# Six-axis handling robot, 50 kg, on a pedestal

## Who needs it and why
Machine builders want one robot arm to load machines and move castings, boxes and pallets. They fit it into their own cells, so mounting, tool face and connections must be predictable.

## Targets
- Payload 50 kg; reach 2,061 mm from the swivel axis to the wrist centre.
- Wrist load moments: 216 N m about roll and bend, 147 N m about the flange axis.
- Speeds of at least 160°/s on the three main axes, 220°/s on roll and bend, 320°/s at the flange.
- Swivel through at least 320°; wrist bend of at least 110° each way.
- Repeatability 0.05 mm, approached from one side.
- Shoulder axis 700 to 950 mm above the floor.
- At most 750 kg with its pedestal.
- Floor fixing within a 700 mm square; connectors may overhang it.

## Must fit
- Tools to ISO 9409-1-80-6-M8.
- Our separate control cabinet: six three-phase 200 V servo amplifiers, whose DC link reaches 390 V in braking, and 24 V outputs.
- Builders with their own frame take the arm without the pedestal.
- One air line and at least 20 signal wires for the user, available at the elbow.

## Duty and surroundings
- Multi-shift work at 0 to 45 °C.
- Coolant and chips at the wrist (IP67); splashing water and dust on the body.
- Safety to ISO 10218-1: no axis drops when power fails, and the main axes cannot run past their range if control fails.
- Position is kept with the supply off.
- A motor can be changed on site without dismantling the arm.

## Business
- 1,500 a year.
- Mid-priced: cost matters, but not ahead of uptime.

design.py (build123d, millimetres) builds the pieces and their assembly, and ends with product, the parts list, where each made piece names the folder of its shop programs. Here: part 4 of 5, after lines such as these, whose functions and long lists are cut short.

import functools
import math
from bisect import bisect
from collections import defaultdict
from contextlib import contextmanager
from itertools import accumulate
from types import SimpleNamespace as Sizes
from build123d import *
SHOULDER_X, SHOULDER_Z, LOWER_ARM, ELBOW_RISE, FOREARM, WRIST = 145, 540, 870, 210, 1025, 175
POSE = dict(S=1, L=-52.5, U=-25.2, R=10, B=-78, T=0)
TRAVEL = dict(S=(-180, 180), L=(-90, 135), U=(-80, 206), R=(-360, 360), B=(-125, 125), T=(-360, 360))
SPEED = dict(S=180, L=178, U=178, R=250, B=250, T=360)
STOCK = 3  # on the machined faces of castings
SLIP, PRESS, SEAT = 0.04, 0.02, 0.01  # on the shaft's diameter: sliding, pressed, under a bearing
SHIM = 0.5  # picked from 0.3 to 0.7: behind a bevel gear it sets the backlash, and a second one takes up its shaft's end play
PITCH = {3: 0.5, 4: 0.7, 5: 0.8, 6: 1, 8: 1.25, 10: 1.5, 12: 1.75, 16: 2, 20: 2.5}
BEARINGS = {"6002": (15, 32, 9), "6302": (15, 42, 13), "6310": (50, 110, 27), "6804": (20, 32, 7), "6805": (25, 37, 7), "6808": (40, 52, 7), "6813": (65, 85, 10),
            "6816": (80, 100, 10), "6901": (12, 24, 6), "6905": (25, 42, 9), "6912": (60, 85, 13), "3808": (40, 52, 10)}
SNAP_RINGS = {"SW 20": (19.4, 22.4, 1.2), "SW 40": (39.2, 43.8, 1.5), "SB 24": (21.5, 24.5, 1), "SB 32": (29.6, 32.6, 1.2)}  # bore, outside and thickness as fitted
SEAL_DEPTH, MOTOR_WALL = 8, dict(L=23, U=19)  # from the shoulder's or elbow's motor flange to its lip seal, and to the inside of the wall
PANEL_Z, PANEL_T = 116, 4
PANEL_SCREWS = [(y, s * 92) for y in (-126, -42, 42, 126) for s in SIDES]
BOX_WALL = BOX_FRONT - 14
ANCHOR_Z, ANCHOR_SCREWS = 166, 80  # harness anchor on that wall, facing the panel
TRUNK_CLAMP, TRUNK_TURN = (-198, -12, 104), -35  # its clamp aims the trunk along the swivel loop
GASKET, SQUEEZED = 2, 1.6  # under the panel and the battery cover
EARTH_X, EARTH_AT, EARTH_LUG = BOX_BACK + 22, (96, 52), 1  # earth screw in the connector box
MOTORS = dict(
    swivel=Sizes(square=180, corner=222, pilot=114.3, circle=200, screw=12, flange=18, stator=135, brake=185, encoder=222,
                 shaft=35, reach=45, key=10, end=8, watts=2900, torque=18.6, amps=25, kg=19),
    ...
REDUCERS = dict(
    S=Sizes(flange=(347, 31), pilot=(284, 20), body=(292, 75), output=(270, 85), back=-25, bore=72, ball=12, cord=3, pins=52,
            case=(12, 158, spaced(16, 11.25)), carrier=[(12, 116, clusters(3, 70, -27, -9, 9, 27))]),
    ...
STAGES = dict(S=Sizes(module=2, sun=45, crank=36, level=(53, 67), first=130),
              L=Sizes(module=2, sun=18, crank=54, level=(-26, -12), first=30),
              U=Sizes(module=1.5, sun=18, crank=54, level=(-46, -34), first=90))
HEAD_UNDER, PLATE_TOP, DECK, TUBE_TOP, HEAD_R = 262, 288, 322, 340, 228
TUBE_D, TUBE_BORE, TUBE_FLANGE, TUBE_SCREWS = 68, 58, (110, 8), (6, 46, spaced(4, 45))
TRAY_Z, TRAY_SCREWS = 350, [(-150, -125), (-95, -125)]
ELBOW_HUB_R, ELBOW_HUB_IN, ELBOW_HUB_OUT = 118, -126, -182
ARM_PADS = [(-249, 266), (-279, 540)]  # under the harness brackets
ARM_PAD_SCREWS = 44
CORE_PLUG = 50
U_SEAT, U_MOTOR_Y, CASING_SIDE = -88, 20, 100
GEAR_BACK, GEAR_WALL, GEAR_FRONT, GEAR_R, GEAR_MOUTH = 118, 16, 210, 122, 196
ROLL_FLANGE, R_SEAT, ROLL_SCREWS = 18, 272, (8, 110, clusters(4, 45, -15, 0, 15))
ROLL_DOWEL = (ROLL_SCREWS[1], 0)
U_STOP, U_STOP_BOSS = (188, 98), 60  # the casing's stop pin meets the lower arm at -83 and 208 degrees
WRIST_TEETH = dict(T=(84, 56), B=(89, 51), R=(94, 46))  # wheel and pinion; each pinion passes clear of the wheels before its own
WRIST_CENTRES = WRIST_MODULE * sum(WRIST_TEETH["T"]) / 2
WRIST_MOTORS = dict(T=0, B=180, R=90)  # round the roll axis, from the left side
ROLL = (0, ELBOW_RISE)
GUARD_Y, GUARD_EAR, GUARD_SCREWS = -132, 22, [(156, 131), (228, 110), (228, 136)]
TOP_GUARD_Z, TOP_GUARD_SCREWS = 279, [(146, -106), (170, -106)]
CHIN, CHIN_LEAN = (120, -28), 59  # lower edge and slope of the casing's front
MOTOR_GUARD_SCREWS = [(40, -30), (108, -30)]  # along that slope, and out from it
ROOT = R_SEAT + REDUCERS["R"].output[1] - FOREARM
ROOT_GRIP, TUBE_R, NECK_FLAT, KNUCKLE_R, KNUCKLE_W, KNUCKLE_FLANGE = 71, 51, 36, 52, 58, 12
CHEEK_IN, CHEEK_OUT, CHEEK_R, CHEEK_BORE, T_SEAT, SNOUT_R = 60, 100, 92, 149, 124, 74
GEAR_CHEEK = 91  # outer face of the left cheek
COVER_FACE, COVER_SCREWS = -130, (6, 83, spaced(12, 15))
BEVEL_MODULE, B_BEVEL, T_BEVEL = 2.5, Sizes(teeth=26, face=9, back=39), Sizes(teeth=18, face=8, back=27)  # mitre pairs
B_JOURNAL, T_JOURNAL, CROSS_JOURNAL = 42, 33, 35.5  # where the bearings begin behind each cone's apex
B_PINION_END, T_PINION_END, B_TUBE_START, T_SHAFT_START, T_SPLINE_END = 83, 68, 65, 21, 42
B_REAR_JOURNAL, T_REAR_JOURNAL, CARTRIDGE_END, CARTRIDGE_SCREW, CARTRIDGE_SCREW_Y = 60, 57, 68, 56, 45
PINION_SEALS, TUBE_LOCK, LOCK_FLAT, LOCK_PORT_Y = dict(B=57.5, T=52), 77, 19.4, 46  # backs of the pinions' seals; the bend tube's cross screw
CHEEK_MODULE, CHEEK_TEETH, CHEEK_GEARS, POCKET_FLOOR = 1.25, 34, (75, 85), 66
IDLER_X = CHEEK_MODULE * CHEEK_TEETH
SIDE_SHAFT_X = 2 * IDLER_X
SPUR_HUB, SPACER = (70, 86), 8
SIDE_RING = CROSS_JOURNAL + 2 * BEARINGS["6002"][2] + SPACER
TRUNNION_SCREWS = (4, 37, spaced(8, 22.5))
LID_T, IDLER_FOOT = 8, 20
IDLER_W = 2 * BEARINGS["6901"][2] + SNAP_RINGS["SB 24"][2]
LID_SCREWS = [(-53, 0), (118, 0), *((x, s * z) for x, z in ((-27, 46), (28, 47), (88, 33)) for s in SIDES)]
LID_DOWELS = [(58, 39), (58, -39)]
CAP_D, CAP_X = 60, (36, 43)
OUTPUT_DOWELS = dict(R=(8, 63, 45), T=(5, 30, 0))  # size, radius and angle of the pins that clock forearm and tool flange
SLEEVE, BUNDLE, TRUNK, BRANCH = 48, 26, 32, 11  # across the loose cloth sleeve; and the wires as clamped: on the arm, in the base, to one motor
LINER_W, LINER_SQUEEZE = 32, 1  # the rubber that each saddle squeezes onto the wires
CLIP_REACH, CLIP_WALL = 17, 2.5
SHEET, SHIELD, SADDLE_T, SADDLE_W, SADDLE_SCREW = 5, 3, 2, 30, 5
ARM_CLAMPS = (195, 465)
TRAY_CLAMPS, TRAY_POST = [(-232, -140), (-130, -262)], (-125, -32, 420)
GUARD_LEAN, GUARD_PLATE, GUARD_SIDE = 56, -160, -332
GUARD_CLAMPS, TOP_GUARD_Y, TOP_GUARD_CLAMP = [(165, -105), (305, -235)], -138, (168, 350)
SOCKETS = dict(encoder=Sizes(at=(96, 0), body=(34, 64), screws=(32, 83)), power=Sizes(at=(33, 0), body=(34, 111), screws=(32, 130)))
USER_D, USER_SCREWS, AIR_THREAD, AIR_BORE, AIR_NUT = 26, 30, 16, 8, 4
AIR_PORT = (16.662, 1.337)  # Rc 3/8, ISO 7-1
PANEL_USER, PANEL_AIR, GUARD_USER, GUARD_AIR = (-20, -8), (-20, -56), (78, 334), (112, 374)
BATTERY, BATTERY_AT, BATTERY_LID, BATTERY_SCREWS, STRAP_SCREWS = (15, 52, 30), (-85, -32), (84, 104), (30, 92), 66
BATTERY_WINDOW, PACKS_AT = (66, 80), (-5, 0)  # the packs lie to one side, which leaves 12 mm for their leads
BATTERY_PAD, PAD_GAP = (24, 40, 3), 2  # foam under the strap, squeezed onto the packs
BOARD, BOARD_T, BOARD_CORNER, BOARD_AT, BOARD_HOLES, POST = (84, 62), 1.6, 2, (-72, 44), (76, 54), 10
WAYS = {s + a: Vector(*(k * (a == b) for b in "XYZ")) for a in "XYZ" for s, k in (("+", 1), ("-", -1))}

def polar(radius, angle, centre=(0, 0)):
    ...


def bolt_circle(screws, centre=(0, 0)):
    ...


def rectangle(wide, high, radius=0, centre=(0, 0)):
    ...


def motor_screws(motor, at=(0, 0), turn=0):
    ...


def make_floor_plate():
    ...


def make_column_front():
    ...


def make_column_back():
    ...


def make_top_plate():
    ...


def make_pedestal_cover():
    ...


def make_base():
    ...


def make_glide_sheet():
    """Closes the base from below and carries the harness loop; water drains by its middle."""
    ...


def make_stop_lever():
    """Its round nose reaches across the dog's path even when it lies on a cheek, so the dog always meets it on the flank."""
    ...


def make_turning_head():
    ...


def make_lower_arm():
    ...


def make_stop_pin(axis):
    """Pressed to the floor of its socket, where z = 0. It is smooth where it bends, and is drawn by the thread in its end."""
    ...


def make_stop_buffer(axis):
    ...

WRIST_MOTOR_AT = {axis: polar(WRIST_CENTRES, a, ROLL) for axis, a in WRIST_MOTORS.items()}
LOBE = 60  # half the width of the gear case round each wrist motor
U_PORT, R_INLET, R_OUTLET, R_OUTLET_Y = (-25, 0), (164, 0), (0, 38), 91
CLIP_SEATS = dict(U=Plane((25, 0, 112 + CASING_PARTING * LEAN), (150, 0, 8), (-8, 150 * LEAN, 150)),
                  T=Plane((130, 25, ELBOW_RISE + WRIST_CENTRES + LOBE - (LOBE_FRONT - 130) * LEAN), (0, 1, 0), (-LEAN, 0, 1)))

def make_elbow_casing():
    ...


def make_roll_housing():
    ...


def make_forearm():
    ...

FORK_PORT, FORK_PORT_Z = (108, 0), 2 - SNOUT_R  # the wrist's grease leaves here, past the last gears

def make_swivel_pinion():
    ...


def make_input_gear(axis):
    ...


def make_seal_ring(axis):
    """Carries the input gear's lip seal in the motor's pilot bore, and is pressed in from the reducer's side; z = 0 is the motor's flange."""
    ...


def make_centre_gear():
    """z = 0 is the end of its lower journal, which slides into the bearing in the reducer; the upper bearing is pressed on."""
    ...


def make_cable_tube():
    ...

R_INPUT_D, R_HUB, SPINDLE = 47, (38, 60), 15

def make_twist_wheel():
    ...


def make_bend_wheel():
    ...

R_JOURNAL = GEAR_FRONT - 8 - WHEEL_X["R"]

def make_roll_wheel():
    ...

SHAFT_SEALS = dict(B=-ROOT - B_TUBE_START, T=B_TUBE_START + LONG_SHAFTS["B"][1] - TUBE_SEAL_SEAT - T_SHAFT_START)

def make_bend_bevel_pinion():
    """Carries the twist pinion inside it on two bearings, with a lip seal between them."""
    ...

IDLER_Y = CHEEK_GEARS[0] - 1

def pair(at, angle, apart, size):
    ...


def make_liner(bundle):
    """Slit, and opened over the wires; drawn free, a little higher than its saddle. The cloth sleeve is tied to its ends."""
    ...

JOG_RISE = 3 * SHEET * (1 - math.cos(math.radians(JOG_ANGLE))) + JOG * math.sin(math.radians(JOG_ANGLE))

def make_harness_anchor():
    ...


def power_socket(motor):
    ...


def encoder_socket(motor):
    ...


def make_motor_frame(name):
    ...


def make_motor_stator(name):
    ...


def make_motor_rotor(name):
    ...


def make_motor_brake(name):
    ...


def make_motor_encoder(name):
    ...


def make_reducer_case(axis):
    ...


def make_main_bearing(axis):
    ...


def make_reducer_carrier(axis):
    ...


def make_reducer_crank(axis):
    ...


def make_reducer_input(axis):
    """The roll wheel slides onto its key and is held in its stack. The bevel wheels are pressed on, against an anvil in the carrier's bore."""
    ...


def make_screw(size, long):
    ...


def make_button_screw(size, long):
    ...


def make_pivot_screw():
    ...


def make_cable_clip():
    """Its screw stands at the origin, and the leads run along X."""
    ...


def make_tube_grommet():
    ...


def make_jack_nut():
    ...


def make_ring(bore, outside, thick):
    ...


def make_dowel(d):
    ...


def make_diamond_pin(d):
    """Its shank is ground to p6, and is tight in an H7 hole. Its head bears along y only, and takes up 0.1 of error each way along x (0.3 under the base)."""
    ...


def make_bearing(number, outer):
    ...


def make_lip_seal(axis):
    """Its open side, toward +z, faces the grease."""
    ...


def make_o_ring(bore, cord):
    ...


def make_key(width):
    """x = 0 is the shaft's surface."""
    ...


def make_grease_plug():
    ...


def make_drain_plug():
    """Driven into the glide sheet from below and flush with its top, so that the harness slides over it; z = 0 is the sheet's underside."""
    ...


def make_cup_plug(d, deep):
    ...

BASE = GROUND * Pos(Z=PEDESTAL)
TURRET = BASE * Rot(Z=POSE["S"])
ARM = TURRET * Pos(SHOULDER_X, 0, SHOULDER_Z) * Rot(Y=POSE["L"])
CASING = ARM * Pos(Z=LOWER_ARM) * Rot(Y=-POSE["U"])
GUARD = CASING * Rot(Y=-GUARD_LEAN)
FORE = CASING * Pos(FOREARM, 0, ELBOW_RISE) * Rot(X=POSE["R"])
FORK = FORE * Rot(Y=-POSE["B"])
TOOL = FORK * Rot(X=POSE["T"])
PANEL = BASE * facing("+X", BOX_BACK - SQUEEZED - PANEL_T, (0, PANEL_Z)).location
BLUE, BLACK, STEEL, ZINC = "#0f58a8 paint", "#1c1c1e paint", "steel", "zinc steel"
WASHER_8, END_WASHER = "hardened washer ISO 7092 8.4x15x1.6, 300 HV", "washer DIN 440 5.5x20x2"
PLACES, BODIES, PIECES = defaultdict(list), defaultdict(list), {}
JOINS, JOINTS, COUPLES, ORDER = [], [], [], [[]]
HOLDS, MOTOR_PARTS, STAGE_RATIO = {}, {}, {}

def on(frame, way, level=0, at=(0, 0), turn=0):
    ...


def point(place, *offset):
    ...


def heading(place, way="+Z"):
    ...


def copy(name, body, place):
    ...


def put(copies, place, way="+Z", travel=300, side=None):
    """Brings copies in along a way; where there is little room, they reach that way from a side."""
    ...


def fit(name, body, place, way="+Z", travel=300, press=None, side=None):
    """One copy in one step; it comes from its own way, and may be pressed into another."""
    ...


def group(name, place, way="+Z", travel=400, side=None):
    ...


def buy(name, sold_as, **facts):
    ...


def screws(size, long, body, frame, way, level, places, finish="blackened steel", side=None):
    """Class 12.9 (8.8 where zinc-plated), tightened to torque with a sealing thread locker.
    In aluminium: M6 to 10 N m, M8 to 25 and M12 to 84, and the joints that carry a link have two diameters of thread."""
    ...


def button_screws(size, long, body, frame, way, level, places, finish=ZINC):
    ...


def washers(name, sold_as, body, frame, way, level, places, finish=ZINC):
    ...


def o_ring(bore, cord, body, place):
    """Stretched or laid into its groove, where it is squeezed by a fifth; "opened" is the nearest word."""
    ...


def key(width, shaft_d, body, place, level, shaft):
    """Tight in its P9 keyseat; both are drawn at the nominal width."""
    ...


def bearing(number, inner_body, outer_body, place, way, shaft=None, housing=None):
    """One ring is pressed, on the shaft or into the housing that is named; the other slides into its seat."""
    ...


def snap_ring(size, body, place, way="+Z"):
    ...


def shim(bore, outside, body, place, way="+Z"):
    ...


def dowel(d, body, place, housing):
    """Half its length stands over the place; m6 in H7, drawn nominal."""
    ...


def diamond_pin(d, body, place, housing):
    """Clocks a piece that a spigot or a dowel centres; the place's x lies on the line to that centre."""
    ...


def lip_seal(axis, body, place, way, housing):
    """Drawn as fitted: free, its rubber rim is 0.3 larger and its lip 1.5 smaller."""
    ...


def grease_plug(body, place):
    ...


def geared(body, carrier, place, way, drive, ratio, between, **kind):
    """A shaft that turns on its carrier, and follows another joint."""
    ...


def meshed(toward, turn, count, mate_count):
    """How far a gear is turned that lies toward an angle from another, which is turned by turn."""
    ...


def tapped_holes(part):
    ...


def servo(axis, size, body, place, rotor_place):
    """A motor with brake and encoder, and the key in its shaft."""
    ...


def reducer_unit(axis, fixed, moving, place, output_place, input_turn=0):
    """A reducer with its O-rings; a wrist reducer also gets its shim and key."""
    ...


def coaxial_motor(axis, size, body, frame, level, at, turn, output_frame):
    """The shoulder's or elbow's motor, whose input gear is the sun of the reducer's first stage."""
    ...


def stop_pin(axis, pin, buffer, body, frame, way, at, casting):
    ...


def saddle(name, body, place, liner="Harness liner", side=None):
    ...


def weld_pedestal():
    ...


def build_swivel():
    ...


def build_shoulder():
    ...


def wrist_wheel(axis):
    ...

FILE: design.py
def build_elbow():
    reducer, stage = REDUCERS["U"], STAGES["U"]
    hub = ARM * Pos(Z=LOWER_ARM)
    with group("elbow", CASING, "+Y"):
        casing = fit("Elbow casing", "casing", CASING)
        stop_pin("U", "Elbow stop pin", "Elbow stop buffer", "casing", CASING, "-Y", U_STOP, casing)
        ring = fit("Elbow seal ring", "casing", on(CASING, "-Y", U_MOTOR_Y), press=casing)
        diamond_pin(8, "casing", on(CASING, "+X", GEAR_FRONT, ROLL) * Pos(*ROLL_DOWEL), casing)
        with group("twist wheel", wrist_wheel("T")):
            wheel = fit("Twist wheel", "T shaft", wrist_wheel("T"))
            bearing("6905", "T shaft", "casing", wrist_wheel("T") * Pos(Z=-15), "-Z", wheel)
            bearing("6805", "T shaft", "B tube", wrist_wheel("B"), "+Z", wheel)
        with group("elbow reducer", CASING, "-Y"):
            reducer_unit("U", "casing", "lower arm", on(CASING, "-Y", U_SEAT), on(hub, "-Y", U_SEAT))
        screws(12, 45, "casing", CASING, "-Y", U_SEAT - reducer.flange[1], bolt_circle(reducer.case), BLUE)
        lip_seal("U", "casing", on(CASING, "-Y", U_MOTOR_Y - SEAL_DEPTH), "-Z", ring)
        rotor, gear = coaxial_motor("U", "elbow", "casing", CASING, U_MOTOR_Y, (0, 0), 180, hub)
        geared("U rotor", "casing", rotor, "-Z", "U", 1 + reducer.pins * stage.crank / stage.sun, [gear, "U reducer crank-1"], planet=True)
        grease_plug("casing", on(CASING, "-X", -110, U_PORT))
        grease_plug("casing", on(CASING, "+Z", ELBOW_RISE + WRIST_CENTRES + LOBE, R_INLET))
    screws(10, 40, "lower arm", hub, "-Y", ELBOW_HUB_OUT + 11, [at for circle in reducer.carrier for at in bolt_circle(circle)], BLUE)
    grease_plug("lower arm", on(hub, "-Y", ELBOW_HUB_OUT))


def front_bearing(number, body, place, shaft):
    """The shim, bearing and spacer behind a bevel shaft's head. Gives the place of its second bearing."""
    behind = place * Pos(Z=CROSS_JOURNAL + BEARINGS[number][2])
    shim(SPINDLE, 20, body, place * Pos(Z=CROSS_JOURNAL - SHIM))
    bearing(number, body, "wrist", place * Pos(Z=CROSS_JOURNAL), "+Z", shaft)
    fit("Gear spacer", body, behind)
    return behind * Pos(Z=SPACER)


def cheek_gear(body, place, shaft):
    """The spur gear of a bevel shaft in the fork's cheek; its screw clamps the inner rings."""
    shim(SPINDLE, 20, body, place * Pos(Z=SPUR_HUB[0] - SHIM))
    key(5, SPINDLE, body, place, SPUR_HUB[0] + 7, shaft)
    gear = fit("Cheek gear", body, place * Pos(Z=SPUR_HUB[0]), press=shaft)
    fit(buy("End washer 4", "washer 4.3x20x1.5", material="steel C45", finish=ZINC), body, place * Pos(Z=SPUR_HUB[1]))
    button_screws(4, 10, body, place, "+Z", SPUR_HUB[1] + 1.5, [(0, 0)])
    return gear


def build_wrist():
    bend, twist = REDUCERS["B"], REDUCERS["T"]
    back = on(FORE, "-X")
    half, bend_turn = 180 / T_BEVEL.teeth, 180 / B_BEVEL.teeth
    cross_turn = 180 - POSE["B"] + half
    idler_turn = meshed(0, cross_turn, CHEEK_TEETH, CHEEK_TEETH)
    side_turn = meshed(0, idler_turn, CHEEK_TEETH, CHEEK_TEETH)
    cross, side = on(FORK, "+Y", turn=cross_turn), on(FORK, "+Y", 0, (SIDE_SHAFT_X, 0), side_turn)
    idler = on(FORK, "+Y", IDLER_Y, (IDLER_X, 0), idler_turn)
    with group("forearm", FORE, "+X"):
        forearm = fit("Forearm", "forearm", FORE)
        d, radius, angle = OUTPUT_DOWELS["R"]
        diamond_pin(d, "forearm", on(FORE, "-X", ROOT, polar(radius, angle), angle), forearm)
        shim(48, CAP_D, "forearm", back * Pos(Z=CARTRIDGE_END), "-Z")
        with group("bevel pinions", FORE, "+X", 50, "-Y"):
            b_pinion = fit("Bend bevel pinion", "B tube", back)
            fit(buy("Support ring", "support ring 27x32x1, hardened", material="spring steel", finish=STEEL), "B tube", back * Pos(Z=B_TUBE_START - 1), "-Z")
            bearing("6804", "T shaft", "B tube", back * Pos(Z=T_REAR_JOURNAL), "-Z", housing=b_pinion)
            snap_ring("SB 32", "B tube", back * Pos(Z=T_REAR_JOURNAL - SNAP_RINGS["SB 32"][2]), "-Z")
            lip_seal("T pinion", "B tube", on(back, "-Z", PINION_SEALS["T"]), "+Z", b_pinion)
            bearing("6805", "T shaft", "B tube", back * Pos(Z=T_JOURNAL), "-Z", housing=b_pinion)
            shim(25, 28, "T shaft", back * Pos(Z=T_JOURNAL - SHIM), "-Z")
            t_pinion = fit("Twist bevel pinion", "T shaft", back, "-Z")
            shim(20, 23, "T shaft", back * Pos(Z=T_REAR_JOURNAL + 7))  # sets the two bearings against each other without play
            snap_ring("SW 20", "T shaft", back * Pos(Z=T_REAR_JOURNAL + 7 + SHIM))
            fit(buy("End washer 5", END_WASHER, material="steel C45", finish=ZINC), "T shaft", back * Pos(Z=T_SHAFT_START - 2), "-Z")
            fit(buy("Bore ring 21", "retaining ring DIN 472 21x1", material="spring steel", finish="blackened steel", flexible=True),
                "T shaft", back * Pos(Z=T_SHAFT_START - 3), "-Z")
            bearing("3808", "B tube", "forearm", back * Pos(Z=B_JOURNAL), "+Z", b_pinion)  # both pinions hang out in front of it
            with group("cartridge", back):
                cartridge = fit("Pinion cartridge", "forearm", back)
                lip_seal("B pinion", "forearm", on(back, "-Z", PINION_SEALS["B"]), "+Z", cartridge)
            bearing("6808", "B tube", "forearm", back * Pos(Z=B_REAR_JOURNAL), "+Z", b_pinion)
            snap_ring("SW 40", "B tube", back * Pos(Z=B_REAR_JOURNAL + 7))
        fit(buy("Set screw", "set screw ISO 4027 M6x16, cone point", material="alloy steel 42CrMo4", finish=BLUE,
                threads=[{"male": True, "d": 6, "pitch": PITCH[6], "from": [0, 0, 0], "to": [0, 0, -13.75]}]),
            "forearm", on(FORE, "+Y", CAP_D / 2 + 14.75 - PRESS / 2, (-CARTRIDGE_SCREW, 0)), travel=40)
        tube = fit("Bend tube", "B tube", back * Pos(Z=B_TUBE_START), travel=1000)
        fit(buy("Button screw M4x10", "ISO7380 M4x10", finish=ZINC), "B tube", on(back, "+X", LOCK_FLAT, (0, TUBE_LOCK)), travel=60)
        grease_plug("forearm", on(FORE, "+Y", LOCK_PORT_Y, (-TUBE_LOCK, 0)))
        fit("Twist shaft", "T shaft", back * Pos(Z=T_SHAFT_START), travel=1000)
        fit(buy("Screw M5x14", "ISO4762 M5x14", finish="blackened steel"), "T shaft", on(back, "-Z", T_SHAFT_START - 2), travel=120)
        lip_seal("T shaft", "B tube", back * Pos(Z=T_SHAFT_START + SHAFT_SEALS["T"]), "+Z", tube)
        fit(buy("End cap", f"cup plug DIN 443 {CAP_D}", material="steel DC01", finish=BLUE), "forearm", on(FORE, "-X", CAP_X[1]), "-Z", press=forearm)
        bearing("6912", "wrist", "forearm", on(FORE, "+Y", KNUCKLE_W - 20), "+Z", housing=forearm)
        lip_seal("B", "forearm", on(FORE, "-Y", KNUCKLE_W), "-Z", forearm)
        with group("fork", FORK, "+X"):
            fork = fit("Wrist fork", "wrist", FORK)
            dowel(5, "wrist", on(FORK, "+Y", GEAR_CHEEK, LID_DOWELS[0]), fork)
            diamond_pin(5, "wrist", on(FORK, "+Y", GEAR_CHEEK, LID_DOWELS[1], 90), fork)
            side_shaft = copy("Bevel shaft", "T side shaft", side)
            put([side_shaft], FORK, "-Y", 55, "+X")
            bearing("6002", "T side shaft", "wrist", front_bearing("6002", "T side shaft", side, side_shaft), "+Z", side_shaft)
            fit(buy("Bore ring 32", "retaining ring DIN 472 32x1.2", material="spring steel", finish="blackened steel", flexible=True), "wrist", side * Pos(Z=SIDE_RING))
            fit("Gear spacer", "T side shaft", side * Pos(Z=SIDE_RING))
            side_gear = cheek_gear("T side shaft", side, side_shaft)
            with group("twist reducer", FORK, "+X"):
                reducer_unit("T", "wrist", "flange", on(FORK, "+X", T_SEAT), on(TOOL, "+X", T_SEAT), side_turn + half)
                t_wheel = fit("Twist bevel wheel", "T input", on(FORK, "+X", SIDE_SHAFT_X, turn=side_turn + half), "-Z", press="T reducer input-1")
            screws(6, 25, "wrist", FORK, "+X", T_SEAT + twist.flange[1], bolt_circle(twist.case), BLUE)
            with group("tool flange", TOOL, "+X"):
                flange = fit("Tool flange", "flange", on(TOOL, "+X", WRIST))
                d, *at = OUTPUT_DOWELS["T"]
                dowel(d, "flange", on(TOOL, "+X", T_SEAT + twist.output[1]) * Pos(*polar(*at)) * Rot(X=180), flange)
            screws(6, 16, "flange", TOOL, "+X", WRIST - 7, bolt_circle(twist.carrier[0]))
        with group("bend reducer", FORE, "-Y"):
            reducer_unit("B", "forearm", "wrist", on(FORE, "-Y", -KNUCKLE_W), on(FORK, "-Y", -KNUCKLE_W), bend_turn)
            b_wheel = fit("Bend bevel wheel", "B input", on(FORE, "-Y", turn=bend_turn), "-Z", press="B reducer input-1")
        screws(6, 25, "forearm", FORE, "-Y", -KNUCKLE_W - bend.flange[1], bolt_circle(bend.case), BLUE)
        with group("trunnion", cross):
            cross_shaft = fit("Bevel shaft", "T cross shaft", cross)
            second = front_bearing("6302", "T cross shaft", cross, cross_shaft)
            fit("Trunnion", "wrist", on(FORK, "+Y"))
            bearing("6302", "T cross shaft", "wrist", second, "+Z", cross_shaft)
            cross_gear = cheek_gear("T cross shaft", cross, cross_shaft)
        button_screws(4, 10, "wrist", FORK, "+Y", POCKET_FLOOR + 4, bolt_circle(TRUNNION_SCREWS))
        # the trunnion has centred the fork; the play of the cover's two spigots takes up what offset is left
        fit("Wrist cover", "wrist", on(FORK, "-Y", -CHEEK_OUT))
        screws(8, 25, "wrist", FORK, "-Y", COVER_FACE + 8, bolt_circle(bend.carrier[0]), BLUE)
        screws(6, 20, "wrist", FORK, "-Y", -CHEEK_OUT - 6, bolt_circle(COVER_SCREWS), BLUE)
        with group("gear lid", idler):
            lid = fit("Gear lid", "wrist", FORK)
            fit("Idler pin", "wrist", idler, "-Z", press=lid)
            with group("idler", idler, "-Z"):
                idler_gear = fit("Idler gear", "T idler", idler)
                wide = BEARINGS["6901"][2]
                snap_ring("SB 24", "T idler", idler * Pos(Z=wide))
                for level, way in ((0, "-Z"), (IDLER_W - wide, "+Z")):
                    bearing("6901", "wrist", "T idler", idler * Pos(Z=level), way, housing=idler_gear)
            fit(buy("Shaft ring 12", "retaining ring DIN 471 12x1", material="spring steel", finish="blackened steel", flexible=True), "wrist", idler * Pos(Z=-1), "-Z")
        button_screws(5, 16, "wrist", FORK, "+Y", GEAR_CHEEK + LID_T, LID_SCREWS, BLUE)
        grease_plug("wrist", on(FORK, "-Y", COVER_FACE))
        grease_plug("wrist", on(FORK, "-Z", FORK_PORT_Z, FORK_PORT))
    geared("B tube", "forearm", back * Pos(Z=B_JOURNAL + 7), "-Z", "B input", 1, [b_pinion, b_wheel])
    geared("T side shaft", "wrist", side * Pos(Z=CROSS_JOURNAL + 9), "-Z", "T input", 1, [side_shaft, t_wheel])
    geared("T idler", "wrist", idler, "-Z", "T side shaft", -1, [idler_gear, side_gear])
    geared("T cross shaft", "wrist", cross * Pos(Z=CROSS_JOURNAL + 9), "-Z", "T idler", -1, [cross_gear, idler_gear])
    geared("T shaft", "casing", wrist_wheel("T"), "+Z", "T cross shaft", -1, [t_pinion, cross_shaft])


def build_upper_arm():
    roll, motor, housing = REDUCERS["R"], MOTORS["wrist"], on(CASING, "+X", GEAR_FRONT, ROLL)
    with group("roll unit", CASING, "+X"):
        fit("Roll housing", "casing", housing)
        o_ring(GEAR_MOUTH - 3, 2, "casing", housing * Pos(Z=-4.2))
        grease_plug("casing", on(housing, "+X", R_OUTLET_Y, R_OUTLET))
        with group("roll reducer", CASING, "+X"):
            reducer_unit("R", "casing", "forearm", on(CASING, "+X", R_SEAT, ROLL), on(FORE, "+X", R_SEAT - FOREARM), POSE["R"])
            lip_seal("B tube", "forearm", on(FORE, "-X", ROOT), "-Z", "R reducer carrier-1")
        screws(6, 30, "casing", CASING, "+X", R_SEAT + roll.flange[1], bolt_circle(roll.case, ROLL), BLUE)
        with group("roll wheel", housing, "-Z"):
            wheel = fit("Roll wheel", "R input", wrist_wheel("R"))
            bearing("6813", "R input", "casing", wrist_wheel("R") * Pos(Z=R_JOURNAL), "+Z", wheel)
        with group("bend wheel", housing, "-Z"):
            wheel = fit("Bend wheel", "B tube", wrist_wheel("B"))
            for level in (0, 7):
                bearing("6808", "B tube", "R input", wrist_wheel("R") * Pos(Z=level), "+Z", wheel)
    for side in ("+Y", "-Y"):
        screws(8, 30, "casing", housing, "+Z", ROLL_FLANGE - 5, [(u, v) for u, v in bolt_circle(ROLL_SCREWS) if v * WAYS[side].Y > 0], BLUE, side)
    build_wrist()
    for k, side in enumerate(("+Y", "+Z", "-Y", "-Z")):
        places = bolt_circle(roll.carrier[0])[3 * k:3 * k + 3]
        washers("Washer 8 painted", WASHER_8, "forearm", FORE, "+X", ROOT + ROOT_GRIP, places, BLUE)
        screws(8, 85, "forearm", FORE, "+X", ROOT + ROOT_GRIP + 1.6, places, BLUE, side)
    for axis, name, shaft in (("T", "Twist", "T shaft"), ("B", "Bend", "B tube"), ("R", "Roll", "R input")):
        place = on(CASING, "+X", GEAR_BACK, WRIST_MOTOR_AT[axis], 90)
        rotor = on(CASING, "+X", GEAR_BACK, WRIST_MOTOR_AT[axis], meshed(WRIST_MOTORS[axis], POSE["R"], *WRIST_TEETH[axis]))
        with group(f"{name.lower()} motor", CASING, "-X"):
            servo(axis, "wrist", "casing", place, rotor)
            pinion = fit(f"{name} pinion", f"{axis} rotor", rotor)
            fit(buy("End washer 5", END_WASHER, material="steel C45", finish=ZINC), f"{axis} rotor", rotor * Pos(Z=motor.reach + 1))
            screws(5, 14, f"{axis} rotor", rotor, "+Z", motor.reach + 3, [(0, 0)])
        screws(6, 20, "casing", place, "-Z", -motor.flange, motor_screws(motor))
        geared(f"{axis} rotor", "casing", place, "+Z", shaft, -WRIST_TEETH[axis][0] / WRIST_TEETH[axis][1], [pinion, f"{name} wheel-1"])


BOARD_PLACE = PANEL * Pos(*BOARD_AT, PANEL_T + POST)
BATTERY_HATCH = PANEL * Pos(*BATTERY_AT, -SQUEEZED)
BATTERY_PLACES = [BATTERY_HATCH * Pos(PACKS_AT[0], k * BATTERY[0]) * Rot(Z=-90) for k in (1, 0, -1)]
OUTLETS = {"base": (on(PANEL, "-Z", 0, PANEL_USER), on(PANEL, "-Z", 0, PANEL_AIR)),
           "casing": tuple(on(CASING, "-Y", TOP_GUARD_Y - SHEET, at) for at in (GUARD_USER, GUARD_AIR))}


def user_outlets(body, sheet):
    socket, union = OUTLETS[body]
    fit(buy("User socket", "round flange socket, 24 poles, 5 A", material="aluminium A380", finish=ZINC, grams=45), body, socket)
    screws(4, 8, body, socket, "+Z", 4, rectangle(USER_SCREWS, USER_SCREWS), ZINC)
    fit(buy("Air union", "bulkhead union Rc 3/8 to hose 12x8, M16x1", material="brass C360", finish="nickel",
            threads=[{"male": True, "d": AIR_THREAD, "pitch": 1, "from": [0, 0, 0], "to": [0, 0, -14]},
                     {"male": False, "d": AIR_PORT[0], "pitch": AIR_PORT[1], "from": [0, 0, 16], "to": [0, 0, 5]}]), body, union)
    fit(buy("Union nut", "lock nut M16x1", material="brass C360", finish="nickel",
            threads=[{"male": False, "d": AIR_THREAD, "pitch": 1, "from": [0, 0, 0], "to": [0, 0, AIR_NUT]}]), body, union * Pos(Z=-sheet - AIR_NUT), "-Z", 20)

def dress():
    """Brackets, guards, the connector panel with board and batteries, and the saddles over the harness."""
    tray = TURRET * Pos(Z=TRAY_Z)
    fit("Harness tray", "head", tray, "-Y")
    screws(8, 16, "head", tray, "+Z", SHEET, TRAY_SCREWS, ZINC)
    for name, (y, z) in zip(("Lower bracket", "Upper bracket"), ARM_PADS):
        fit(name, "lower arm", on(ARM, "-Y", y, (0, z)))
        screws(8, 16, "lower arm", ARM, "-Y", y - SHEET, pair((0, z), 0, 2 * ARM_PAD_SCREWS, 8), ZINC)
    fit("Harness guard", "casing", GUARD * Pos(Z=GUARD_PLATE), "-Y")
    for places, side in ((GUARD_SCREWS[:1], "-X"), (GUARD_SCREWS[1:2], "+Z"), (GUARD_SCREWS[2:], "+Z")):
        screws(8, 20, "casing", CASING, "-Y", GUARD_Y - SHEET, places, ZINC, side)
    fit("Top guard", "casing", CASING * Pos(Z=TOP_GUARD_Z), "-Y")
    screws(6, 16, "casing", CASING, "+Z", TOP_GUARD_Z + SHEET, TOP_GUARD_SCREWS)
    user_outlets("casing", SHEET)
    shield = on(CASING, "+Y", CASING_SIDE, CHIN, CHIN_LEAN)
    fit("Motor guard", "casing", shield)
    screws(6, 14, "casing", shield, "+Z", SHIELD, MOTOR_GUARD_SCREWS, ZINC)
    washers("Earth washer", "ribbed contact washer 6.4x12x1", "base", BASE, "-X", EARTH_X - EARTH_LUG, [EARTH_AT])
    fit(buy("Earth screw", "ISO4762 M6x12", finish=ZINC), "base", on(BASE, "-X", EARTH_X - EARTH_LUG - 1, EARTH_AT), travel=40)
    # the harness is laid here; the trunk is clamped to its anchor outside the connector box, and both go in through the panel's opening
    anchor = on(BASE, "-X", BOX_WALL, (TRUNK_CLAMP[1], ANCHOR_Z))
    with group("harness anchor", anchor):
        fit("Harness anchor", "base", anchor)
        saddle("base", "base", on(BASE, "-Z", TRUNK_CLAMP[2], TRUNK_CLAMP[:2], TRUNK_TURN), "Trunk liner")
    screws(6, 14, "base", anchor, "+Z", SHEET, pair((0, 0), 0, ANCHOR_SCREWS, 6), ZINC)
    mouth = TURRET * Pos(Z=TUBE_TOP + STOCK)
    grommet = buy("Tube grommet", f"split cable grommet {TRUNK} for bore {TUBE_BORE}", material="rubber NBR", finish="black rubber")
    HOLDS["tube"] = {"by": fit(grommet, "head", mouth, travel=40, press="Cable tube-1"), "at": point(mouth, 0, 0, -10), "along": heading(mouth)}
    for axis, seat in CLIP_SEATS.items():
        place = CASING * seat.location
        clip = fit(buy("Cable clip", f"rubber-lined P-clip DIN 3016 {BRANCH}x12", material="steel DC01", finish=ZINC), "casing", place, travel=20)
        screws(5, 8, "casing", place, "+Z", 2, [(0, 0)], ZINC)
        HOLDS[f"{axis} clip"] = {"by": clip, "at": point(place, 0, CLIP_REACH, BRANCH / 2 + CLIP_WALL), "along": heading(place, "+X")}
    saddle("post", "head", on(TURRET, "-Y", TRAY_POST[1], TRAY_POST[::2]))
    saddle("rear", "head", on(TURRET, "+Z", TRAY_Z + SHEET, TRAY_CLAMPS[0], 90))
    saddle("tray", "head", on(TURRET, "+Z", TRAY_Z + SHEET, TRAY_CLAMPS[1]))
    for name, (y, _), z in zip(("low", "high"), ARM_PADS, ARM_CLAMPS):
        saddle(name, "lower arm", on(ARM, "-Y", y - SHEET - JOG_RISE, (0, z), 90))
    saddle("cheek", "casing", on(GUARD, "+Y", GUARD_SIDE, GUARD_CLAMPS[0]))
    saddle("guard", "casing", on(GUARD, "+Z", GUARD_PLATE, GUARD_CLAMPS[1], 90))
    saddle("top", "casing", on(CASING, "+Y", TOP_GUARD_Y, TOP_GUARD_CLAMP), side="+X")
    with group("connector panel", PANEL, "-Z"):
        fit("Connector panel", "base", PANEL)
        for name, sold_as in (("encoder", "heavy-duty bulkhead socket 10 B, 42 poles, 10 A"),
                              ("power", "heavy-duty modular bulkhead socket 24 B with earth, 500 V: modules 2 x 2 poles 70 A 1000 V, 2 x 4 poles 40 A 830 V, "
                                        "one double module 20 poles 16 A 500 V")):
            place = on(PANEL, "-Z", 0, SOCKETS[name].at)
            fit(buy(f"{name.title()} socket", sold_as, material="aluminium A380", finish="grey paint", grams=220), "base", place)
            screws(4, 8, "base", place, "+Z", 4, rectangle(*SOCKETS[name].screws), ZINC)
        user_outlets("base", PANEL_T)
        post = buy("Board post", "hexagon spacer M3x10, male and female", material="brass C360", finish="nickel",
                   threads=[{"male": True, "d": 3, "pitch": 0.5, "from": [0, 0, 0], "to": [0, 0, -PANEL_T]},
                            {"male": False, "d": 3, "pitch": 0.5, "from": [0, 0, POST], "to": [0, 0, POST - 7]}])
        put([copy(post, "base", BOARD_PLACE * Pos(u, v, -POST)) for u, v, _ in rectangle(*BOARD_HOLES)], PANEL)
        fit("Encoder board", "base", BOARD_PLACE)
        screws(3, 6, "base", BOARD_PLACE, "+Z", BOARD_T, rectangle(*BOARD_HOLES), ZINC)
        fit("Panel gasket", "base", PANEL * Pos(Z=PANEL_T))
    screws(6, 16, "base", PANEL, "-Z", 0, PANEL_SCREWS)
    lid = BATTERY_HATCH
    with group("batteries", PANEL, "-Z"):
        fit("Battery cover", "base", lid * Pos(Z=-PANEL_T))
        for place in BATTERY_PLACES:
            fit(buy("Battery pack", "primary battery pack 3.6 V 4 Ah, two ER6 cells with fuse and lead", material="PVC", finish="white plastic", grams=40), "base", place)
        with group("battery strap", lid):
            strap = fit("Battery strap", "base", lid * Pos(*PACKS_AT))
            foam = buy("Battery pad", "self-adhesive foam pad {}x{}x{}".format(*BATTERY_PAD), material="foam", finish="black rubber")
            JOINS.append([fit(foam, "base", lid * Pos(*PACKS_AT, BATTERY[2] + PAD_GAP), "-Z", 40), strap, "glue"])
        screws(4, 5, "base", lid, "+Z", 1, pair(PACKS_AT, 90, STRAP_SCREWS, 4), ZINC)
        fit("Battery gasket", "base", lid)
    screws(4, 10, "base", lid, "-Z", -PANEL_T, rectangle(*BATTERY_SCREWS), ZINC)


# ================================================================ wiring
# The controller stands in a cabinet of its own: its servo amplifiers, brake outputs, contactors and stop buttons are left out.
# Rails, all from that cabinet through the connector panel:
#   200 V three-phase, one amplifier an axis, by the power socket: S 25 A, L 36 A, U 18 A, R, B and T 7.5 A (2.5 times that for seconds).
#     The phases are switched from a DC link of 283 V, up to 390 V in braking. At full speed the motors give back 149, 173, 153 and at most 152 V.
#     L has contacts of 70 A 1000 V, S and U of 40 A 830 V, the wrist and the brakes of 16 A 500 V. The wires bear 600 V, the motors' plugs 630 V.
#     The stop circuit drops the amplifiers' contactors and the brake outputs.
#   Earth by the power socket: a wire to each motor's frame, and one to a screw of its own in the base.
#   24 V brakes, one output an axis, 1 A, by the power socket. They hold when it is off.
#     Each is switched in its plus lead; S, L and U share one return of 3 A, and R, B and T another.
#   24 V 0.2 A by the encoder socket to the encoder board (fuse 1 A), which gives each encoder 5 V 0.12 A.
#     Each encoder's data pair runs over the board to its amplifier's input.
#     Each screen has a pin at both ends; the board joins them, and earths them by its posts.
#   3.6 V from three battery packs, each keeping the turn counts of two encoders.
#   23 user wires with earth (2 A each) and one air line, from the panel to the top of the elbow.
PHASES = dict(S=("AWG8", "M40"), L=("AWG6", "M40"), U=("4 mm2", "M23"), **dict.fromkeys("RBT", ("AWG16", "M23")))  # wire, derated for the bundle, and plug
# The power socket's six bays: poles 1 to 4 are S's (one bay), 5 to 8 L's (two), 9 to 12 U's (one), and 13 to 32 the wrist's and the brakes' (two).
BRAKE_POLE, RETURN_POLE, EARTH_POLE = 25, 31, 33
BRAKE_RETURNS, BRAKE_AMPS = ("SLU", "RBT"), 1  # each return has a crimped splice under its own shrink sleeve, in the power socket's lead
SWIVEL_LOOP = [(147, 197, 76), (132, 215, 62), (137, 240, 42), (148, 270, 28), *((150, a, 26) for a in range(290, 440, 15)), (146, 90, 26), (138, 105, 26), (126, 120, 28),
               (111, 136, 35), (94, 152, 47), (76, 169, 64), (57, 187, 86), (37, 208, 111), (18, 238, 139), (8, 325, 175), (9, 30, 222),
               (0, 0, 290)]  # radius, angle and height in the base
PAIR_COLOURS = ("white", "brown", "green", "yellow", "grey", "pink", "blue", "violet", "orange", "white-blue", "white-green", "white-brown")


def harnesses():
    def way(frame, *places):
        return [point(frame, *place) for place in places]

    def end(by, place, out, offset, **more):
        return {"by": by, "at": point(place, *offset), "out": heading(place, out), **more}

    def sleeved(*via):
        return {"via": list(via), "cover": "sleeve"}

    def tied(*via):
        return {"via": list(via), "cover": "ties"}

    def cuff(hold, toward):
        """Where the cloth ends at a saddle; the wires go on bare through its liner."""
        at, along = (Vector(HOLDS[hold][word]) for word in ("at", "along"))
        side = 1 if along.dot(Vector(toward) - at) > 0 else -1
        name = f"{hold} {'front' if side > 0 else 'back'}"
        breakouts[name] = {"at": list(at + along * side * LINER_W / 2), "along": list(along)}
        return name

    def clothed(first, long, points, last):
        start, finish = cuff(first, points[0]), cuff(last, points[-1])
        return [[first, LINER_W / 2, start], {"via": [start, long, *points, finish], "cover": f"dark grey sleeve {SLEEVE - 1}"}, [finish, LINER_W / 2, last]]
    ends = {name: end(f"heavy-duty {poles}", PANEL, "+Z", (*SOCKETS[name].at, 16), on="Connector panel-1", drawn=f"{name.title()} socket-1", amps=amps)
            for name, poles, amps in (("power", EARTH_POLE, 40), ("encoder", 42, 10))}
    ends["board"] = {"board": "Encoder board-1", "ref": "J1"}
    for k, (body, sheet) in enumerate((("casing", "Top guard-1"), ("base", "Connector panel-1")), 1):
        socket, union = OUTLETS[body]
        ends[f"{body} user"] = end("M23 24", socket, "-Z", (0, 0, -12), on=sheet, drawn=f"User socket-{k}", amps=5)
        ends[f"{body} air"] = end("fitting", union, "-Z", (0, 0, -14), on=f"Air union-{k}")
    wires = [[f"USER{k}" if k < 24 else "USER_PE", f"base user.{k}", f"casing user.{k}", "0.5 mm2 flex " + ("white" if k < 24 else "green-yellow"), 2]
             for k in range(1, 25)]
    ends["earth"] = end("ring M6", BASE, "-Y", (EARTH_X, *EARTH_AT), on="Earth screw-1", row=heading(BASE, "-X"))
    wires.append(["FRAME_PE", f"power.{EARTH_POLE}", "earth.1", "AWG6 PTFE flex 600 V green-yellow", 0])
    ends["returns"] = {"by": "splice", "at": point(BASE, -272, 62, 84), "along": heading(BASE * Rot(Z=-55), "+X")}
    for n, axes in enumerate(BRAKE_RETURNS):
        net, splice = f"{axes}_BRAKE-", f"returns.{n + 1}"
        wires.append([net, f"power.{RETURN_POLE + n}", splice, "AWG16 PTFE flex 600 V blue", len(axes) * BRAKE_AMPS])
        wires += [[net, splice, f"{axis} power.6", "AWG20 PTFE flex 600 V blue", BRAKE_AMPS] for axis in axes]
    data = [axis + line for axis in TRAVEL for line in ("_D+", "_D-")]
    cables = [{"kind": "PU air hose", "d": 12, "from": "base air", "to": "casing air"},
              {"kind": "7x2x0.25 screened cable", "from": "encoder", "to": "board",
               "cores": [[net, str(k), str(k), colour, 0.2] for k, (net, colour) in enumerate(zip(["+24V", "GND", *data, "SCREEN"], ("red", "black", *PAIR_COLOURS, "screen")), 1)]}]
    for n, (axis, (gauge, plug)) in enumerate(PHASES.items()):
        parts = MOTOR_PARTS[axis]
        amps = parts.motor.amps
        ends[f"{axis} power"] = end(f"{plug} 6", parts.place, "+X", power_socket(parts.motor), on=parts.brake, exit=heading(parts.place), keyed="by the lead's length and label")
        ends[f"{axis} encoder"] = end("M12 8", parts.place, "+X", encoder_socket(parts.motor), on=parts.encoder, keyed="by the lead's length and label")
        ends[f"{axis} port"] = {"board": "Encoder board-1", "ref": f"J{n + 2}", "keyed": "labelled with its axis"}
        leads = (("U", "red", amps), ("V", "white", amps), ("W", "black", amps), ("PE", "green-yellow", 0))
        wires += [[f"{axis}_{net}", f"power.{4 * n + k}", f"{axis} power.{k}", f"{gauge} PTFE flex 600 V {colour}", load]
                  for k, (net, colour, load) in enumerate(leads, 1)]
        wires.append([f"{axis}_BRAKE+", f"power.{BRAKE_POLE + n}", f"{axis} power.5", "AWG20 PTFE flex 600 V yellow", BRAKE_AMPS])
        nets = ("+5V", "GND", f"BAT{n // 2 + 1}", "GND", *data[2 * n:2 * n + 2], "SCREEN")
        cables.append({"kind": "3x2x0.25 screened robot cable", "from": f"{axis} port", "to": f"{axis} encoder",
                       "cores": [[net, str(k), str(k), colour, 0.12] for k, (net, colour) in enumerate(zip(nets, (*PAIR_COLOURS[:6], "screen")), 1)]})
    breakouts = {name: {"at": point(frame, *at), "along": heading(frame, along)}
                 for name, frame, at, along in (("ports", BASE, (-290, -66, 128), "-Z"), ("mouth", TURRET, (0, 0, 366), "+Z"),
                                                ("box", BASE * Pos(TRUNK_CLAMP) * Rot(Z=TRUNK_TURN), (-30, 0, -SLEEVE / 2), "+X"))}
    runs = [
        *([f"{axis} port", long, "ports"] for axis, long in zip(TRAVEL, (87, 83, 80, 73, 82, 78))),
        ["encoder", 280, *way(BASE, (-300, 70, 165), (-290, -25, 182)), "board"],
        # a turn of slack in each lead lets the panel stand 140 mm off the box, to be wired or to have its board changed
        tied("ports", 230, *way(BASE, (-292, -76, 78), (-298, -30, 48), (-282, 22, 62)), "box"),
        tied("power", 242, *way(BASE, (-332, 33, 126), (-314, 48, 165), (-302, 88, 162), (-292, 100, 116)), "returns", 78, "box"),
        tied("base user", 310, *way(BASE, (-335, -22, 122), (-322, -20, 170), (-300, 8, 190), (-285, 30, 150), (-268, 34, 96)), "box"),
        ["base air", 400, *way(BASE, (-328, -13, 51), (-306, 22, 37), (-313, 65, 34), (-324, 98, 59), (-324, 105, 101), (-308, 81, 131), (-282, 46, 126), (-258, 26, 95)), "box"],
        ["earth", 175, *way(BASE, (-352, 62, 52), (-300, 40, 62)), "box"], ["box", 30, "base"],
        # the wires lie loose and greased on the glide sheet, in a loop that winds and unwinds with the head
        ["base", 1185, *way(BASE, *((*polar(r, a), z) for r, a, z in SWIVEL_LOOP)), "tube"],
        ["tube", 33, "mouth"],
        ["mouth", 165, *way(TURRET, (-45, -28, 412)), "post"],
        sleeved("mouth", 265, *way(TURRET, (-6, 22, 390), (28, 48, 372), (37, 78, 367), (40, 108, 365), (85, 120, 370)), "L power"),
        ["mouth", 380, *way(TURRET, (-6, 22, 398), (22, 52, 385), (36, 110, 385), (70, 220, 385), (115, 240, 400)), "L encoder"],
        sleeved("post", 215, *way(TURRET, (-200, -34, 460)), "S power"),
        ["post", 365, *way(TURRET, (-215, -50, 480), (-235, -25, 600)), "S encoder"],
        *clothed("post", 144, way(TURRET, (-205, -68, 402)), "rear"),
        *clothed("rear", 159, way(TURRET, (-210, -232, 380)), "tray"),
        *clothed("tray", 520, way(TURRET, (-40, -275, 395), (45, -285, 424), (96, -285, 475), (89, -285, 540), (41, -285, 610)), "low"),  # loop round the shoulder
        *clothed("low", 242, way(ARM, (0, -303, 330)), "high"),
        *clothed("high", 580, way(ARM, (-32, -316, 568), (-57, -314, 672), (-32, -312, 767), (43, -310, 825)), "cheek"),  # loop round the elbow
        *clothed("cheek", 152, way(GUARD, (255, -295, -125)), "guard"),
        *clothed("guard", 318, way(CASING, (285, -150, 225), (278, -112, 330)), "top"),
        sleeved("top", 150, *way(CASING, (120, -85, 335), (85, -90, 334)), "casing user"),
        ["top", 420, *way(CASING, (95, -100, 360), (40, -60, 395), (80, -15, 405), (112, -65, 382)), "casing air"],
        sleeved("top", 205, *way(CASING, (70, -100, 305)), "B power"),
        ["top", 295, *way(CASING, (60, -100, 365), (-35, -105, 365)), "B encoder"],
        sleeved("top", 255, *way(CASING, (85, -70, 385), (45, -10, 415)), "R power"),
        ["top", 340, *way(CASING, (70, -80, 400), (-30, -15, 462)), "R encoder"],
        sleeved("top", 190, *way(CASING, (108, -70, 372)), "T clip"),
        sleeved("T clip", 200, *way(CASING, (95, 80, 368), (55, 102, 332)), "T power"),
        ["T clip", 275, *way(CASING, (75, 85, 392), (-30, 105, 375)), "T encoder"],
        sleeved("top", 380, *way(CASING, (80, -88, 305), (66, -52, 262), (80, -10, 190), (70, 14, 132)), "U clip"),
        sleeved("U clip", 315, *way(CASING, (-80, 22, 108), (-130, 50, 35)), "U power"),
        ["U clip", 375, *way(CASING, (-85, 40, 125), (-150, 150, 60)), "U encoder"],
    ]
    batteries = [{"name": f"Battery lead {k}", "after": "@connector panel",  # plugged through the open hatch
                  "ends": {"pack": end("lead", place, "+Y", (0, BATTERY[1] / 2, BATTERY[2] - 5), on=f"Battery pack-{k}"),
                           "board": {"board": "Encoder board-1", "ref": f"J{k + 7}", "keyed": "the three packs are alike"}},
                  "runs": [["pack", 150, point(place, 0, 36, 55), point(place, 0, 25 * k - 48, 62), "board"]],
                  "wires": [[f"CELL{k}", "pack.1", "board.1", "AWG24 red", 0.01], ["GND", "pack.2", "board.2", "AWG24 black", 0.01]]}
                 for k, place in enumerate(BATTERY_PLACES, 1)]
    return [{"name": "Internal harness", "after": "Earth screw-1", "ends": ends, "holds": HOLDS | breakouts, "runs": runs, "wires": wires, "cables": cables}, *batteries]


GEAR_STEEL = "case-hardening steel 16MnCr5"
MADE = [
    ("mild steel S235", BLUE, ["Floor plate", "Column front", "Column back", "Top plate"]),
    ("stainless steel 304", "stainless steel", ["Pedestal cover"]),
    ("ductile iron", BLUE, ["Base", "Turning head", "Lower arm"]),
    ("aluminium A356", BLUE, ["Elbow casing", "Forearm", "Wrist fork"]),  # heat-treated to T6 in the foundry
    ("aluminium 6061-T6", BLUE, ["Roll housing", "Wrist cover", "Gear lid"]),
    ("aluminium 6061-T6", "aluminium", ["Cable tube", "Shoulder seal ring", "Elbow seal ring"]),
    ("steel C45", "brass", ["Tool flange"]),
    ("steel C45", STEEL, ["Bend tube", "Twist shaft", "Pinion cartridge", "Trunnion", "Idler pin", "Gear spacer"]),
    ("structural steel S355", ZINC, ["Stop lever"]),
    ("alloy steel 42CrMo4", BLUE, ["Stop pin", "Elbow stop pin"]),
    ("TPU", "#0f58a8 plastic", ["Stop buffer", "Elbow stop buffer"]),
    ("acetal (POM)", "black plastic", ["Glide sheet"]),
    ("rubber CR", "black rubber", ["Harness liner", "Trunk liner", "Panel gasket", "Battery gasket"]),
    (GEAR_STEEL, STEEL, ["Swivel pinion", "Centre gear", "Shoulder input gear", "Elbow input gear", "Roll pinion", "Bend pinion", "Twist pinion",
                         "Roll wheel", "Bend wheel", "Twist wheel", "Bend bevel pinion", "Bend bevel wheel", "Twist bevel pinion", "Twist bevel wheel",
                         "Bevel shaft", "Cheek gear", "Idler gear"]),
    ("mild steel S235", BLACK, ["Harness tray", "Lower bracket", "Upper bracket", "Harness guard", "Top guard", "Motor guard"]),
    ("mild steel S235", ZINC, ["Harness anchor"]),
    ("steel DC01", ZINC, ["Harness saddle", "Battery strap"]),
    ("mild steel S235", BLUE, ["Connector panel", "Battery cover"]),
    ("FR4", "green plastic", ["Encoder board"]),
]
PIECES.update({name: {"folder": name.lower().replace(" ", "_"), "material": material, "finish": finish} for material, finish, names in MADE for name in names})
EFFICIENCY, OVERLOAD = 0.85, 2.5  # of the gearing, and the motors' peak over their rated torque
ROBOT_KG, PEDESTAL_KG, PAYLOAD_KG = 570, 110, 50  # the pedestal's is an estimate
WRIST_MOMENTS = dict(R=216, B=216, T=147)


def drive(axis):
    parts = MOTOR_PARTS[axis]
    rated = parts.motor.torque * abs(STAGE_RATIO[f"{axis} rotor"]) * EFFICIENCY
    return {"joint": axis, "by": [parts.stator, parts.rotor], "rated": round(rated), "peak": round(OVERLOAD * rated), "speed": SPEED[axis], "brake": True,
            **{"B": {"with": "R"}, "T": {"with": "B"}}.get(axis, {})}  # T's motor turns with R as well


def move(seconds, **angles):
    return {"move": {axis: angle - POSE[axis] for axis, angle in angles.items()}, "seconds": seconds}


if __name__ == "__main__":
    for build in (weld_pedestal, build_swivel, build_shoulder, build_elbow, build_upper_arm, dress):
        build()
    PIECES["Floor plate"]["threads"] = tapped_holes(make_floor_plate())

    assembly = Compound(children=[
        *[at * make_floor_plate() for at in PLACES["Floor plate"]],  # Floor plate
        *[at * make_column_front() for at in PLACES["Column front"]],  # Column front
        *[at * make_column_back() for at in PLACES["Column back"]],  # Column back
        *[at * make_top_plate() for at in PLACES["Top plate"]],  # Top plate
        *[at * make_pedestal_cover() for at in PLACES["Pedestal cover"]],  # Pedestal cover
        *[at * make_button_screw(5, 10) for at in PLACES["Button screw M5x10"]],  # Button screw M5x10
        *[at * make_jack_nut() for at in PLACES["Jack nut"]],  # Jack nut
        *[at * make_screw(16, 70) for at in PLACES["Screw M16x70"]],  # Screw M16x70
        *[at * make_dowel(12) for at in PLACES["Dowel 12x40"]],  # Dowel 12x40
        *[at * make_diamond_pin(12) for at in PLACES["Diamond pin 12x40"]],  # Diamond pin 12x40
        *[at * make_base() for at in PLACES["Base"]],  # Base
        *[at * make_reducer_case("S") for at in PLACES["S reducer case"]],  # S reducer case
        *[at * make_reducer_carrier("S") for at in PLACES["S reducer carrier"]],  # S reducer carrier
        *[at * make_main_bearing("S") for at in PLACES["S reducer bearing"]],  # S reducer bearing
        *[at * make_bearing("6816", False) for at in PLACES["S reducer inner ring"]],  # S reducer inner ring
        *[at * make_bearing("6816", True) for at in PLACES["S reducer outer ring"]],  # S reducer outer ring
        *[at * make_reducer_crank("S") for at in PLACES["S reducer crank"]],  # S reducer crank
        *[at * make_o_ring(279, 3) for at in PLACES["O-ring 279x3"]],  # O-ring 279x3
        *[at * make_o_ring(254, 3) for at in PLACES["O-ring 254x3"]],  # O-ring 254x3
        *[at * make_screw(12, 50) for at in PLACES["Screw M12x50 painted"]],  # Screw M12x50 painted
        *[at * make_centre_gear() for at in PLACES["Centre gear"]],  # Centre gear
        *[at * make_bearing("6816", False) for at in PLACES["Bearing 6816 inner"]],  # Bearing 6816 inner
        *[at * make_bearing("6816", True) for at in PLACES["Bearing 6816 outer"]],  # Bearing 6816 outer
        *[at * make_o_ring(15, 2) for at in PLACES["O-ring 15x2"]],  # O-ring 15x2
        *[at * make_stop_lever() for at in PLACES["Stop lever"]],  # Stop lever
        *[at * make_pivot_screw() for at in PLACES["Pivot screw"]],  # Pivot screw
        *[at * make_turning_head() for at in PLACES["Turning head"]],  # Turning head
        *[at * make_screw(20, 25) for at in PLACES["Swivel dog"]],  # Swivel dog
        *[at * make_ring(13, 24, 2.5) for at in PLACES["Washer 12"]],  # Washer 12
        *[at * make_screw(12, 140) for at in PLACES["Screw M12x140"]],  # Screw M12x140
        *[at * make_cable_tube() for at in PLACES["Cable tube"]],  # Cable tube
        *[at * make_glide_sheet() for at in PLACES["Glide sheet"]],  # Glide sheet
        *[at * make_drain_plug() for at in PLACES["Drain plug"]],  # Drain plug
        *[at * make_o_ring(69, 2) for at in PLACES["O-ring 69x2"]],  # O-ring 69x2
        *[at * make_o_ring(65, 2) for at in PLACES["O-ring 65x2"]],  # O-ring 65x2
        *[at * make_screw(6, 20) for at in PLACES["Screw M6x20"]],  # Screw M6x20
        *[at * make_harness_anchor() for at in PLACES["Harness anchor"]],  # Harness anchor
        *[at * make_screw(6, 14) for at in PLACES["Screw M6x14"]],  # Screw M6x14
        *[at * make_liner(TRUNK) for at in PLACES["Trunk liner"]],  # Trunk liner
        *[at * make_tube_grommet() for at in PLACES["Tube grommet"]],  # Tube grommet
        *[at * make_cable_clip() for at in PLACES["Cable clip"]],  # Cable clip
        *[at * make_ring(5.3, 9, 1) for at in PLACES["Lock washer 5"]],  # Lock washer 5
        *[at * make_screw(5, 8) for at in PLACES["Screw M5x8"]],  # Screw M5x8
        *[at * make_ring(21, 37, 3) for at in PLACES["Washer M20"]],  # Washer M20
        *[at * make_screw(20, 55) for at in PLACES["Screw M20x55"]],  # Screw M20x55
        *[at * make_ring(8.4, 15, 1.6) for at in PLACES["Washer 8"]],  # Washer 8
        *[at * make_lip_seal("S") for at in PLACES["Lip seal S"]],  # Lip seal S
        *[at * make_motor_frame("swivel") for at in PLACES["Swivel motor frame"]],  # Swivel motor frame
        *[at * make_motor_stator("swivel") for at in PLACES["Swivel motor stator"]],  # Swivel motor stator
        *[at * make_motor_rotor("swivel") for at in PLACES["Swivel motor rotor"]],  # Swivel motor rotor
        *[at * make_motor_brake("swivel") for at in PLACES["Swivel motor brake"]],  # Swivel motor brake
        *[at * make_motor_encoder("swivel") for at in PLACES["Swivel motor encoder"]],  # Swivel motor encoder
        *[at * make_key(10) for at in PLACES["Key 10"]],  # Key 10
        *[at * make_swivel_pinion() for at in PLACES["Swivel pinion"]],  # Swivel pinion
        *[at * make_bearing("6310", False) for at in PLACES["Bearing 6310 inner"]],  # Bearing 6310 inner
        *[at * make_bearing("6310", True) for at in PLACES["Bearing 6310 outer"]],  # Bearing 6310 outer
        *[at * make_screw(8, 100) for at in PLACES["Screw M8x100"]],  # Screw M8x100
        *[at * make_screw(12, 40) for at in PLACES["Screw M12x40"]],  # Screw M12x40
        *[at * make_grease_plug() for at in PLACES["Grease plug"]],  # Grease plug
        *[at * make_reducer_case("L") for at in PLACES["L reducer case"]],  # L reducer case
        *[at * make_reducer_carrier("L") for at in PLACES["L reducer carrier"]],  # L reducer carrier
        *[at * make_main_bearing("L") for at in PLACES["L reducer bearing"]],  # L reducer bearing
        *[at * make_reducer_crank("L") for at in PLACES["L reducer crank"]],  # L reducer crank
        *[at * make_o_ring(120, 3) for at in PLACES["O-ring 120x3"]],  # O-ring 120x3
        *[at * make_lip_seal("L") for at in PLACES["Lip seal L"]],  # Lip seal L
        *[at * make_seal_ring("L") for at in PLACES["Shoulder seal ring"]],  # Shoulder seal ring
        *[at * make_motor_frame("shoulder") for at in PLACES["Shoulder motor frame"]],  # Shoulder motor frame
        *[at * make_motor_stator("shoulder") for at in PLACES["Shoulder motor stator"]],  # Shoulder motor stator
        *[at * make_motor_rotor("shoulder") for at in PLACES["Shoulder motor rotor"]],  # Shoulder motor rotor
        *[at * make_motor_brake("shoulder") for at in PLACES["Shoulder motor brake"]],  # Shoulder motor brake
        *[at * make_motor_encoder("shoulder") for at in PLACES["Shoulder motor encoder"]],  # Shoulder motor encoder
        *[at * make_input_gear("L") for at in PLACES["Shoulder input gear"]],  # Shoulder input gear
        *[at * make_screw(8, 50) for at in PLACES["Screw M8x50"]],  # Screw M8x50
        *[at * make_lower_arm() for at in PLACES["Lower arm"]],  # Lower arm
        *[at * make_stop_pin("L") for at in PLACES["Stop pin"]],  # Stop pin
        *[at * make_stop_buffer("L") for at in PLACES["Stop buffer"]],  # Stop buffer
        *[at * make_stop_pin("U") for at in PLACES["Elbow stop pin"]],  # Elbow stop pin
        *[at * make_stop_buffer("U") for at in PLACES["Elbow stop buffer"]],  # Elbow stop buffer
        *[at * make_screw(16, 45) for at in PLACES["Screw M16x45 painted"]],  # Screw M16x45 painted
        *[at * make_screw(10, 45) for at in PLACES["Screw M10x45 painted"]],  # Screw M10x45 painted
        *[at * make_cup_plug(CORE_PLUG, 7) for at in PLACES["Core plug"]],  # Core plug
        *[at * make_elbow_casing() for at in PLACES["Elbow casing"]],  # Elbow casing
        *[at * make_bearing("6905", False) for at in PLACES["Bearing 6905 inner"]],  # Bearing 6905 inner
        *[at * make_bearing("6905", True) for at in PLACES["Bearing 6905 outer"]],  # Bearing 6905 outer
        *[at * make_twist_wheel() for at in PLACES["Twist wheel"]],  # Twist wheel
        *[at * make_reducer_case("U") for at in PLACES["U reducer case"]],  # U reducer case
        *[at * make_reducer_carrier("U") for at in PLACES["U reducer carrier"]],  # U reducer carrier
        *[at * make_main_bearing("U") for at in PLACES["U reducer bearing"]],  # U reducer bearing
        *[at * make_reducer_crank("U") for at in PLACES["U reducer crank"]],  # U reducer crank
        *[at * make_o_ring(195, 3) for at in PLACES["O-ring 195x3"]],  # O-ring 195x3
        *[at * make_o_ring(76, 3) for at in PLACES["O-ring 76x3"]],  # O-ring 76x3
        *[at * make_screw(12, 45) for at in PLACES["Screw M12x45 painted"]],  # Screw M12x45 painted
        *[at * make_lip_seal("U") for at in PLACES["Lip seal U"]],  # Lip seal U
        *[at * make_seal_ring("U") for at in PLACES["Elbow seal ring"]],  # Elbow seal ring
        *[at * make_motor_frame("elbow") for at in PLACES["Elbow motor frame"]],  # Elbow motor frame
        *[at * make_motor_stator("elbow") for at in PLACES["Elbow motor stator"]],  # Elbow motor stator
        *[at * make_motor_rotor("elbow") for at in PLACES["Elbow motor rotor"]],  # Elbow motor rotor
        *[at * make_motor_brake("elbow") for at in PLACES["Elbow motor brake"]],  # Elbow motor brake
        *[at * make_motor_encoder("elbow") for at in PLACES["Elbow motor encoder"]],  # Elbow motor encoder
        *[at * make_key(6) for at in PLACES["Key 6"]],  # Key 6
        *[at * make_input_gear("U") for at in PLACES["Elbow input gear"]],  # Elbow input gear
        *[at * make_screw(6, 50) for at in PLACES["Screw M6x50"]],  # Screw M6x50
        *[at * make_screw(8, 30) for at in PLACES["Screw M8x30"]],  # Screw M8x30
        *[at * make_screw(10, 40) for at in PLACES["Screw M10x40 painted"]],  # Screw M10x40 painted
        *[at * make_roll_housing() for at in PLACES["Roll housing"]],  # Roll housing
        *[at * make_o_ring(193, 2) for at in PLACES["O-ring 193x2"]],  # O-ring 193x2
        *[at * make_reducer_case("R") for at in PLACES["R reducer case"]],  # R reducer case
        *[at * make_reducer_carrier("R") for at in PLACES["R reducer carrier"]],  # R reducer carrier
        *[at * make_main_bearing("R") for at in PLACES["R reducer bearing"]],  # R reducer bearing
        *[at * make_reducer_input("R") for at in PLACES["R reducer input"]],  # R reducer input
        *[at * make_o_ring(137, 2) for at in PLACES["O-ring 137x2"]],  # O-ring 137x2
        *[at * make_o_ring(100, 2) for at in PLACES["O-ring 100x2"]],  # O-ring 100x2
        *[at * make_key(5) for at in PLACES["Key 5"]],  # Key 5
        *[at * make_screw(6, 25) for at in PLACES["Screw M6x25 painted"]],  # Screw M6x25 painted
        *[at * make_roll_wheel() for at in PLACES["Roll wheel"]],  # Roll wheel
        *[at * make_bearing("6813", False) for at in PLACES["Bearing 6813 inner"]],  # Bearing 6813 inner
        *[at * make_bearing("6813", True) for at in PLACES["Bearing 6813 outer"]],  # Bearing 6813 outer
        *[at * make_screw(6, 30) for at in PLACES["Screw M6x30 painted"]],  # Screw M6x30 painted
        *[at * make_screw(8, 30) for at in PLACES["Screw M8x30 painted"]],  # Screw M8x30 painted
        *[at * make_diamond_pin(8) for at in PLACES["Diamond pin 8x20"]],  # Diamond pin 8x20
        *[at * make_bearing("6808", False) for at in PLACES["Bearing 6808 inner"]],  # Bearing 6808 inner
        *[at * make_bearing("6808", True) for at in PLACES["Bearing 6808 outer"]],  # Bearing 6808 outer
        *[at * make_bend_wheel() for at in PLACES["Bend wheel"]],  # Bend wheel
        *[at * make_screw(8, 25) for at in PLACES["Screw M8x25 painted"]],  # Screw M8x25 painted
        *[at * make_forearm() for at in PLACES["Forearm"]],  # Forearm
        *[at * make_bend_bevel_pinion() for at in PLACES["Bend bevel pinion"]],  # Bend bevel pinion
        *[at * make_bearing("6805", False) for at in PLACES["Bearing 6805 inner"]],  # Bearing 6805 inner
        *[at * make_bearing("6805", True) for at in PLACES["Bearing 6805 outer"]],  # Bearing 6805 outer
        *[at * make_bearing("6804", False) for at in PLACES["Bearing 6804 inner"]],  # Bearing 6804 inner
        *[at * make_bearing("6804", True) for at in PLACES["Bearing 6804 outer"]],  # Bearing 6804 outer
        *[at * make_ring(27, 31.9, 1) for at in PLACES["Support ring"]],  # Support ring
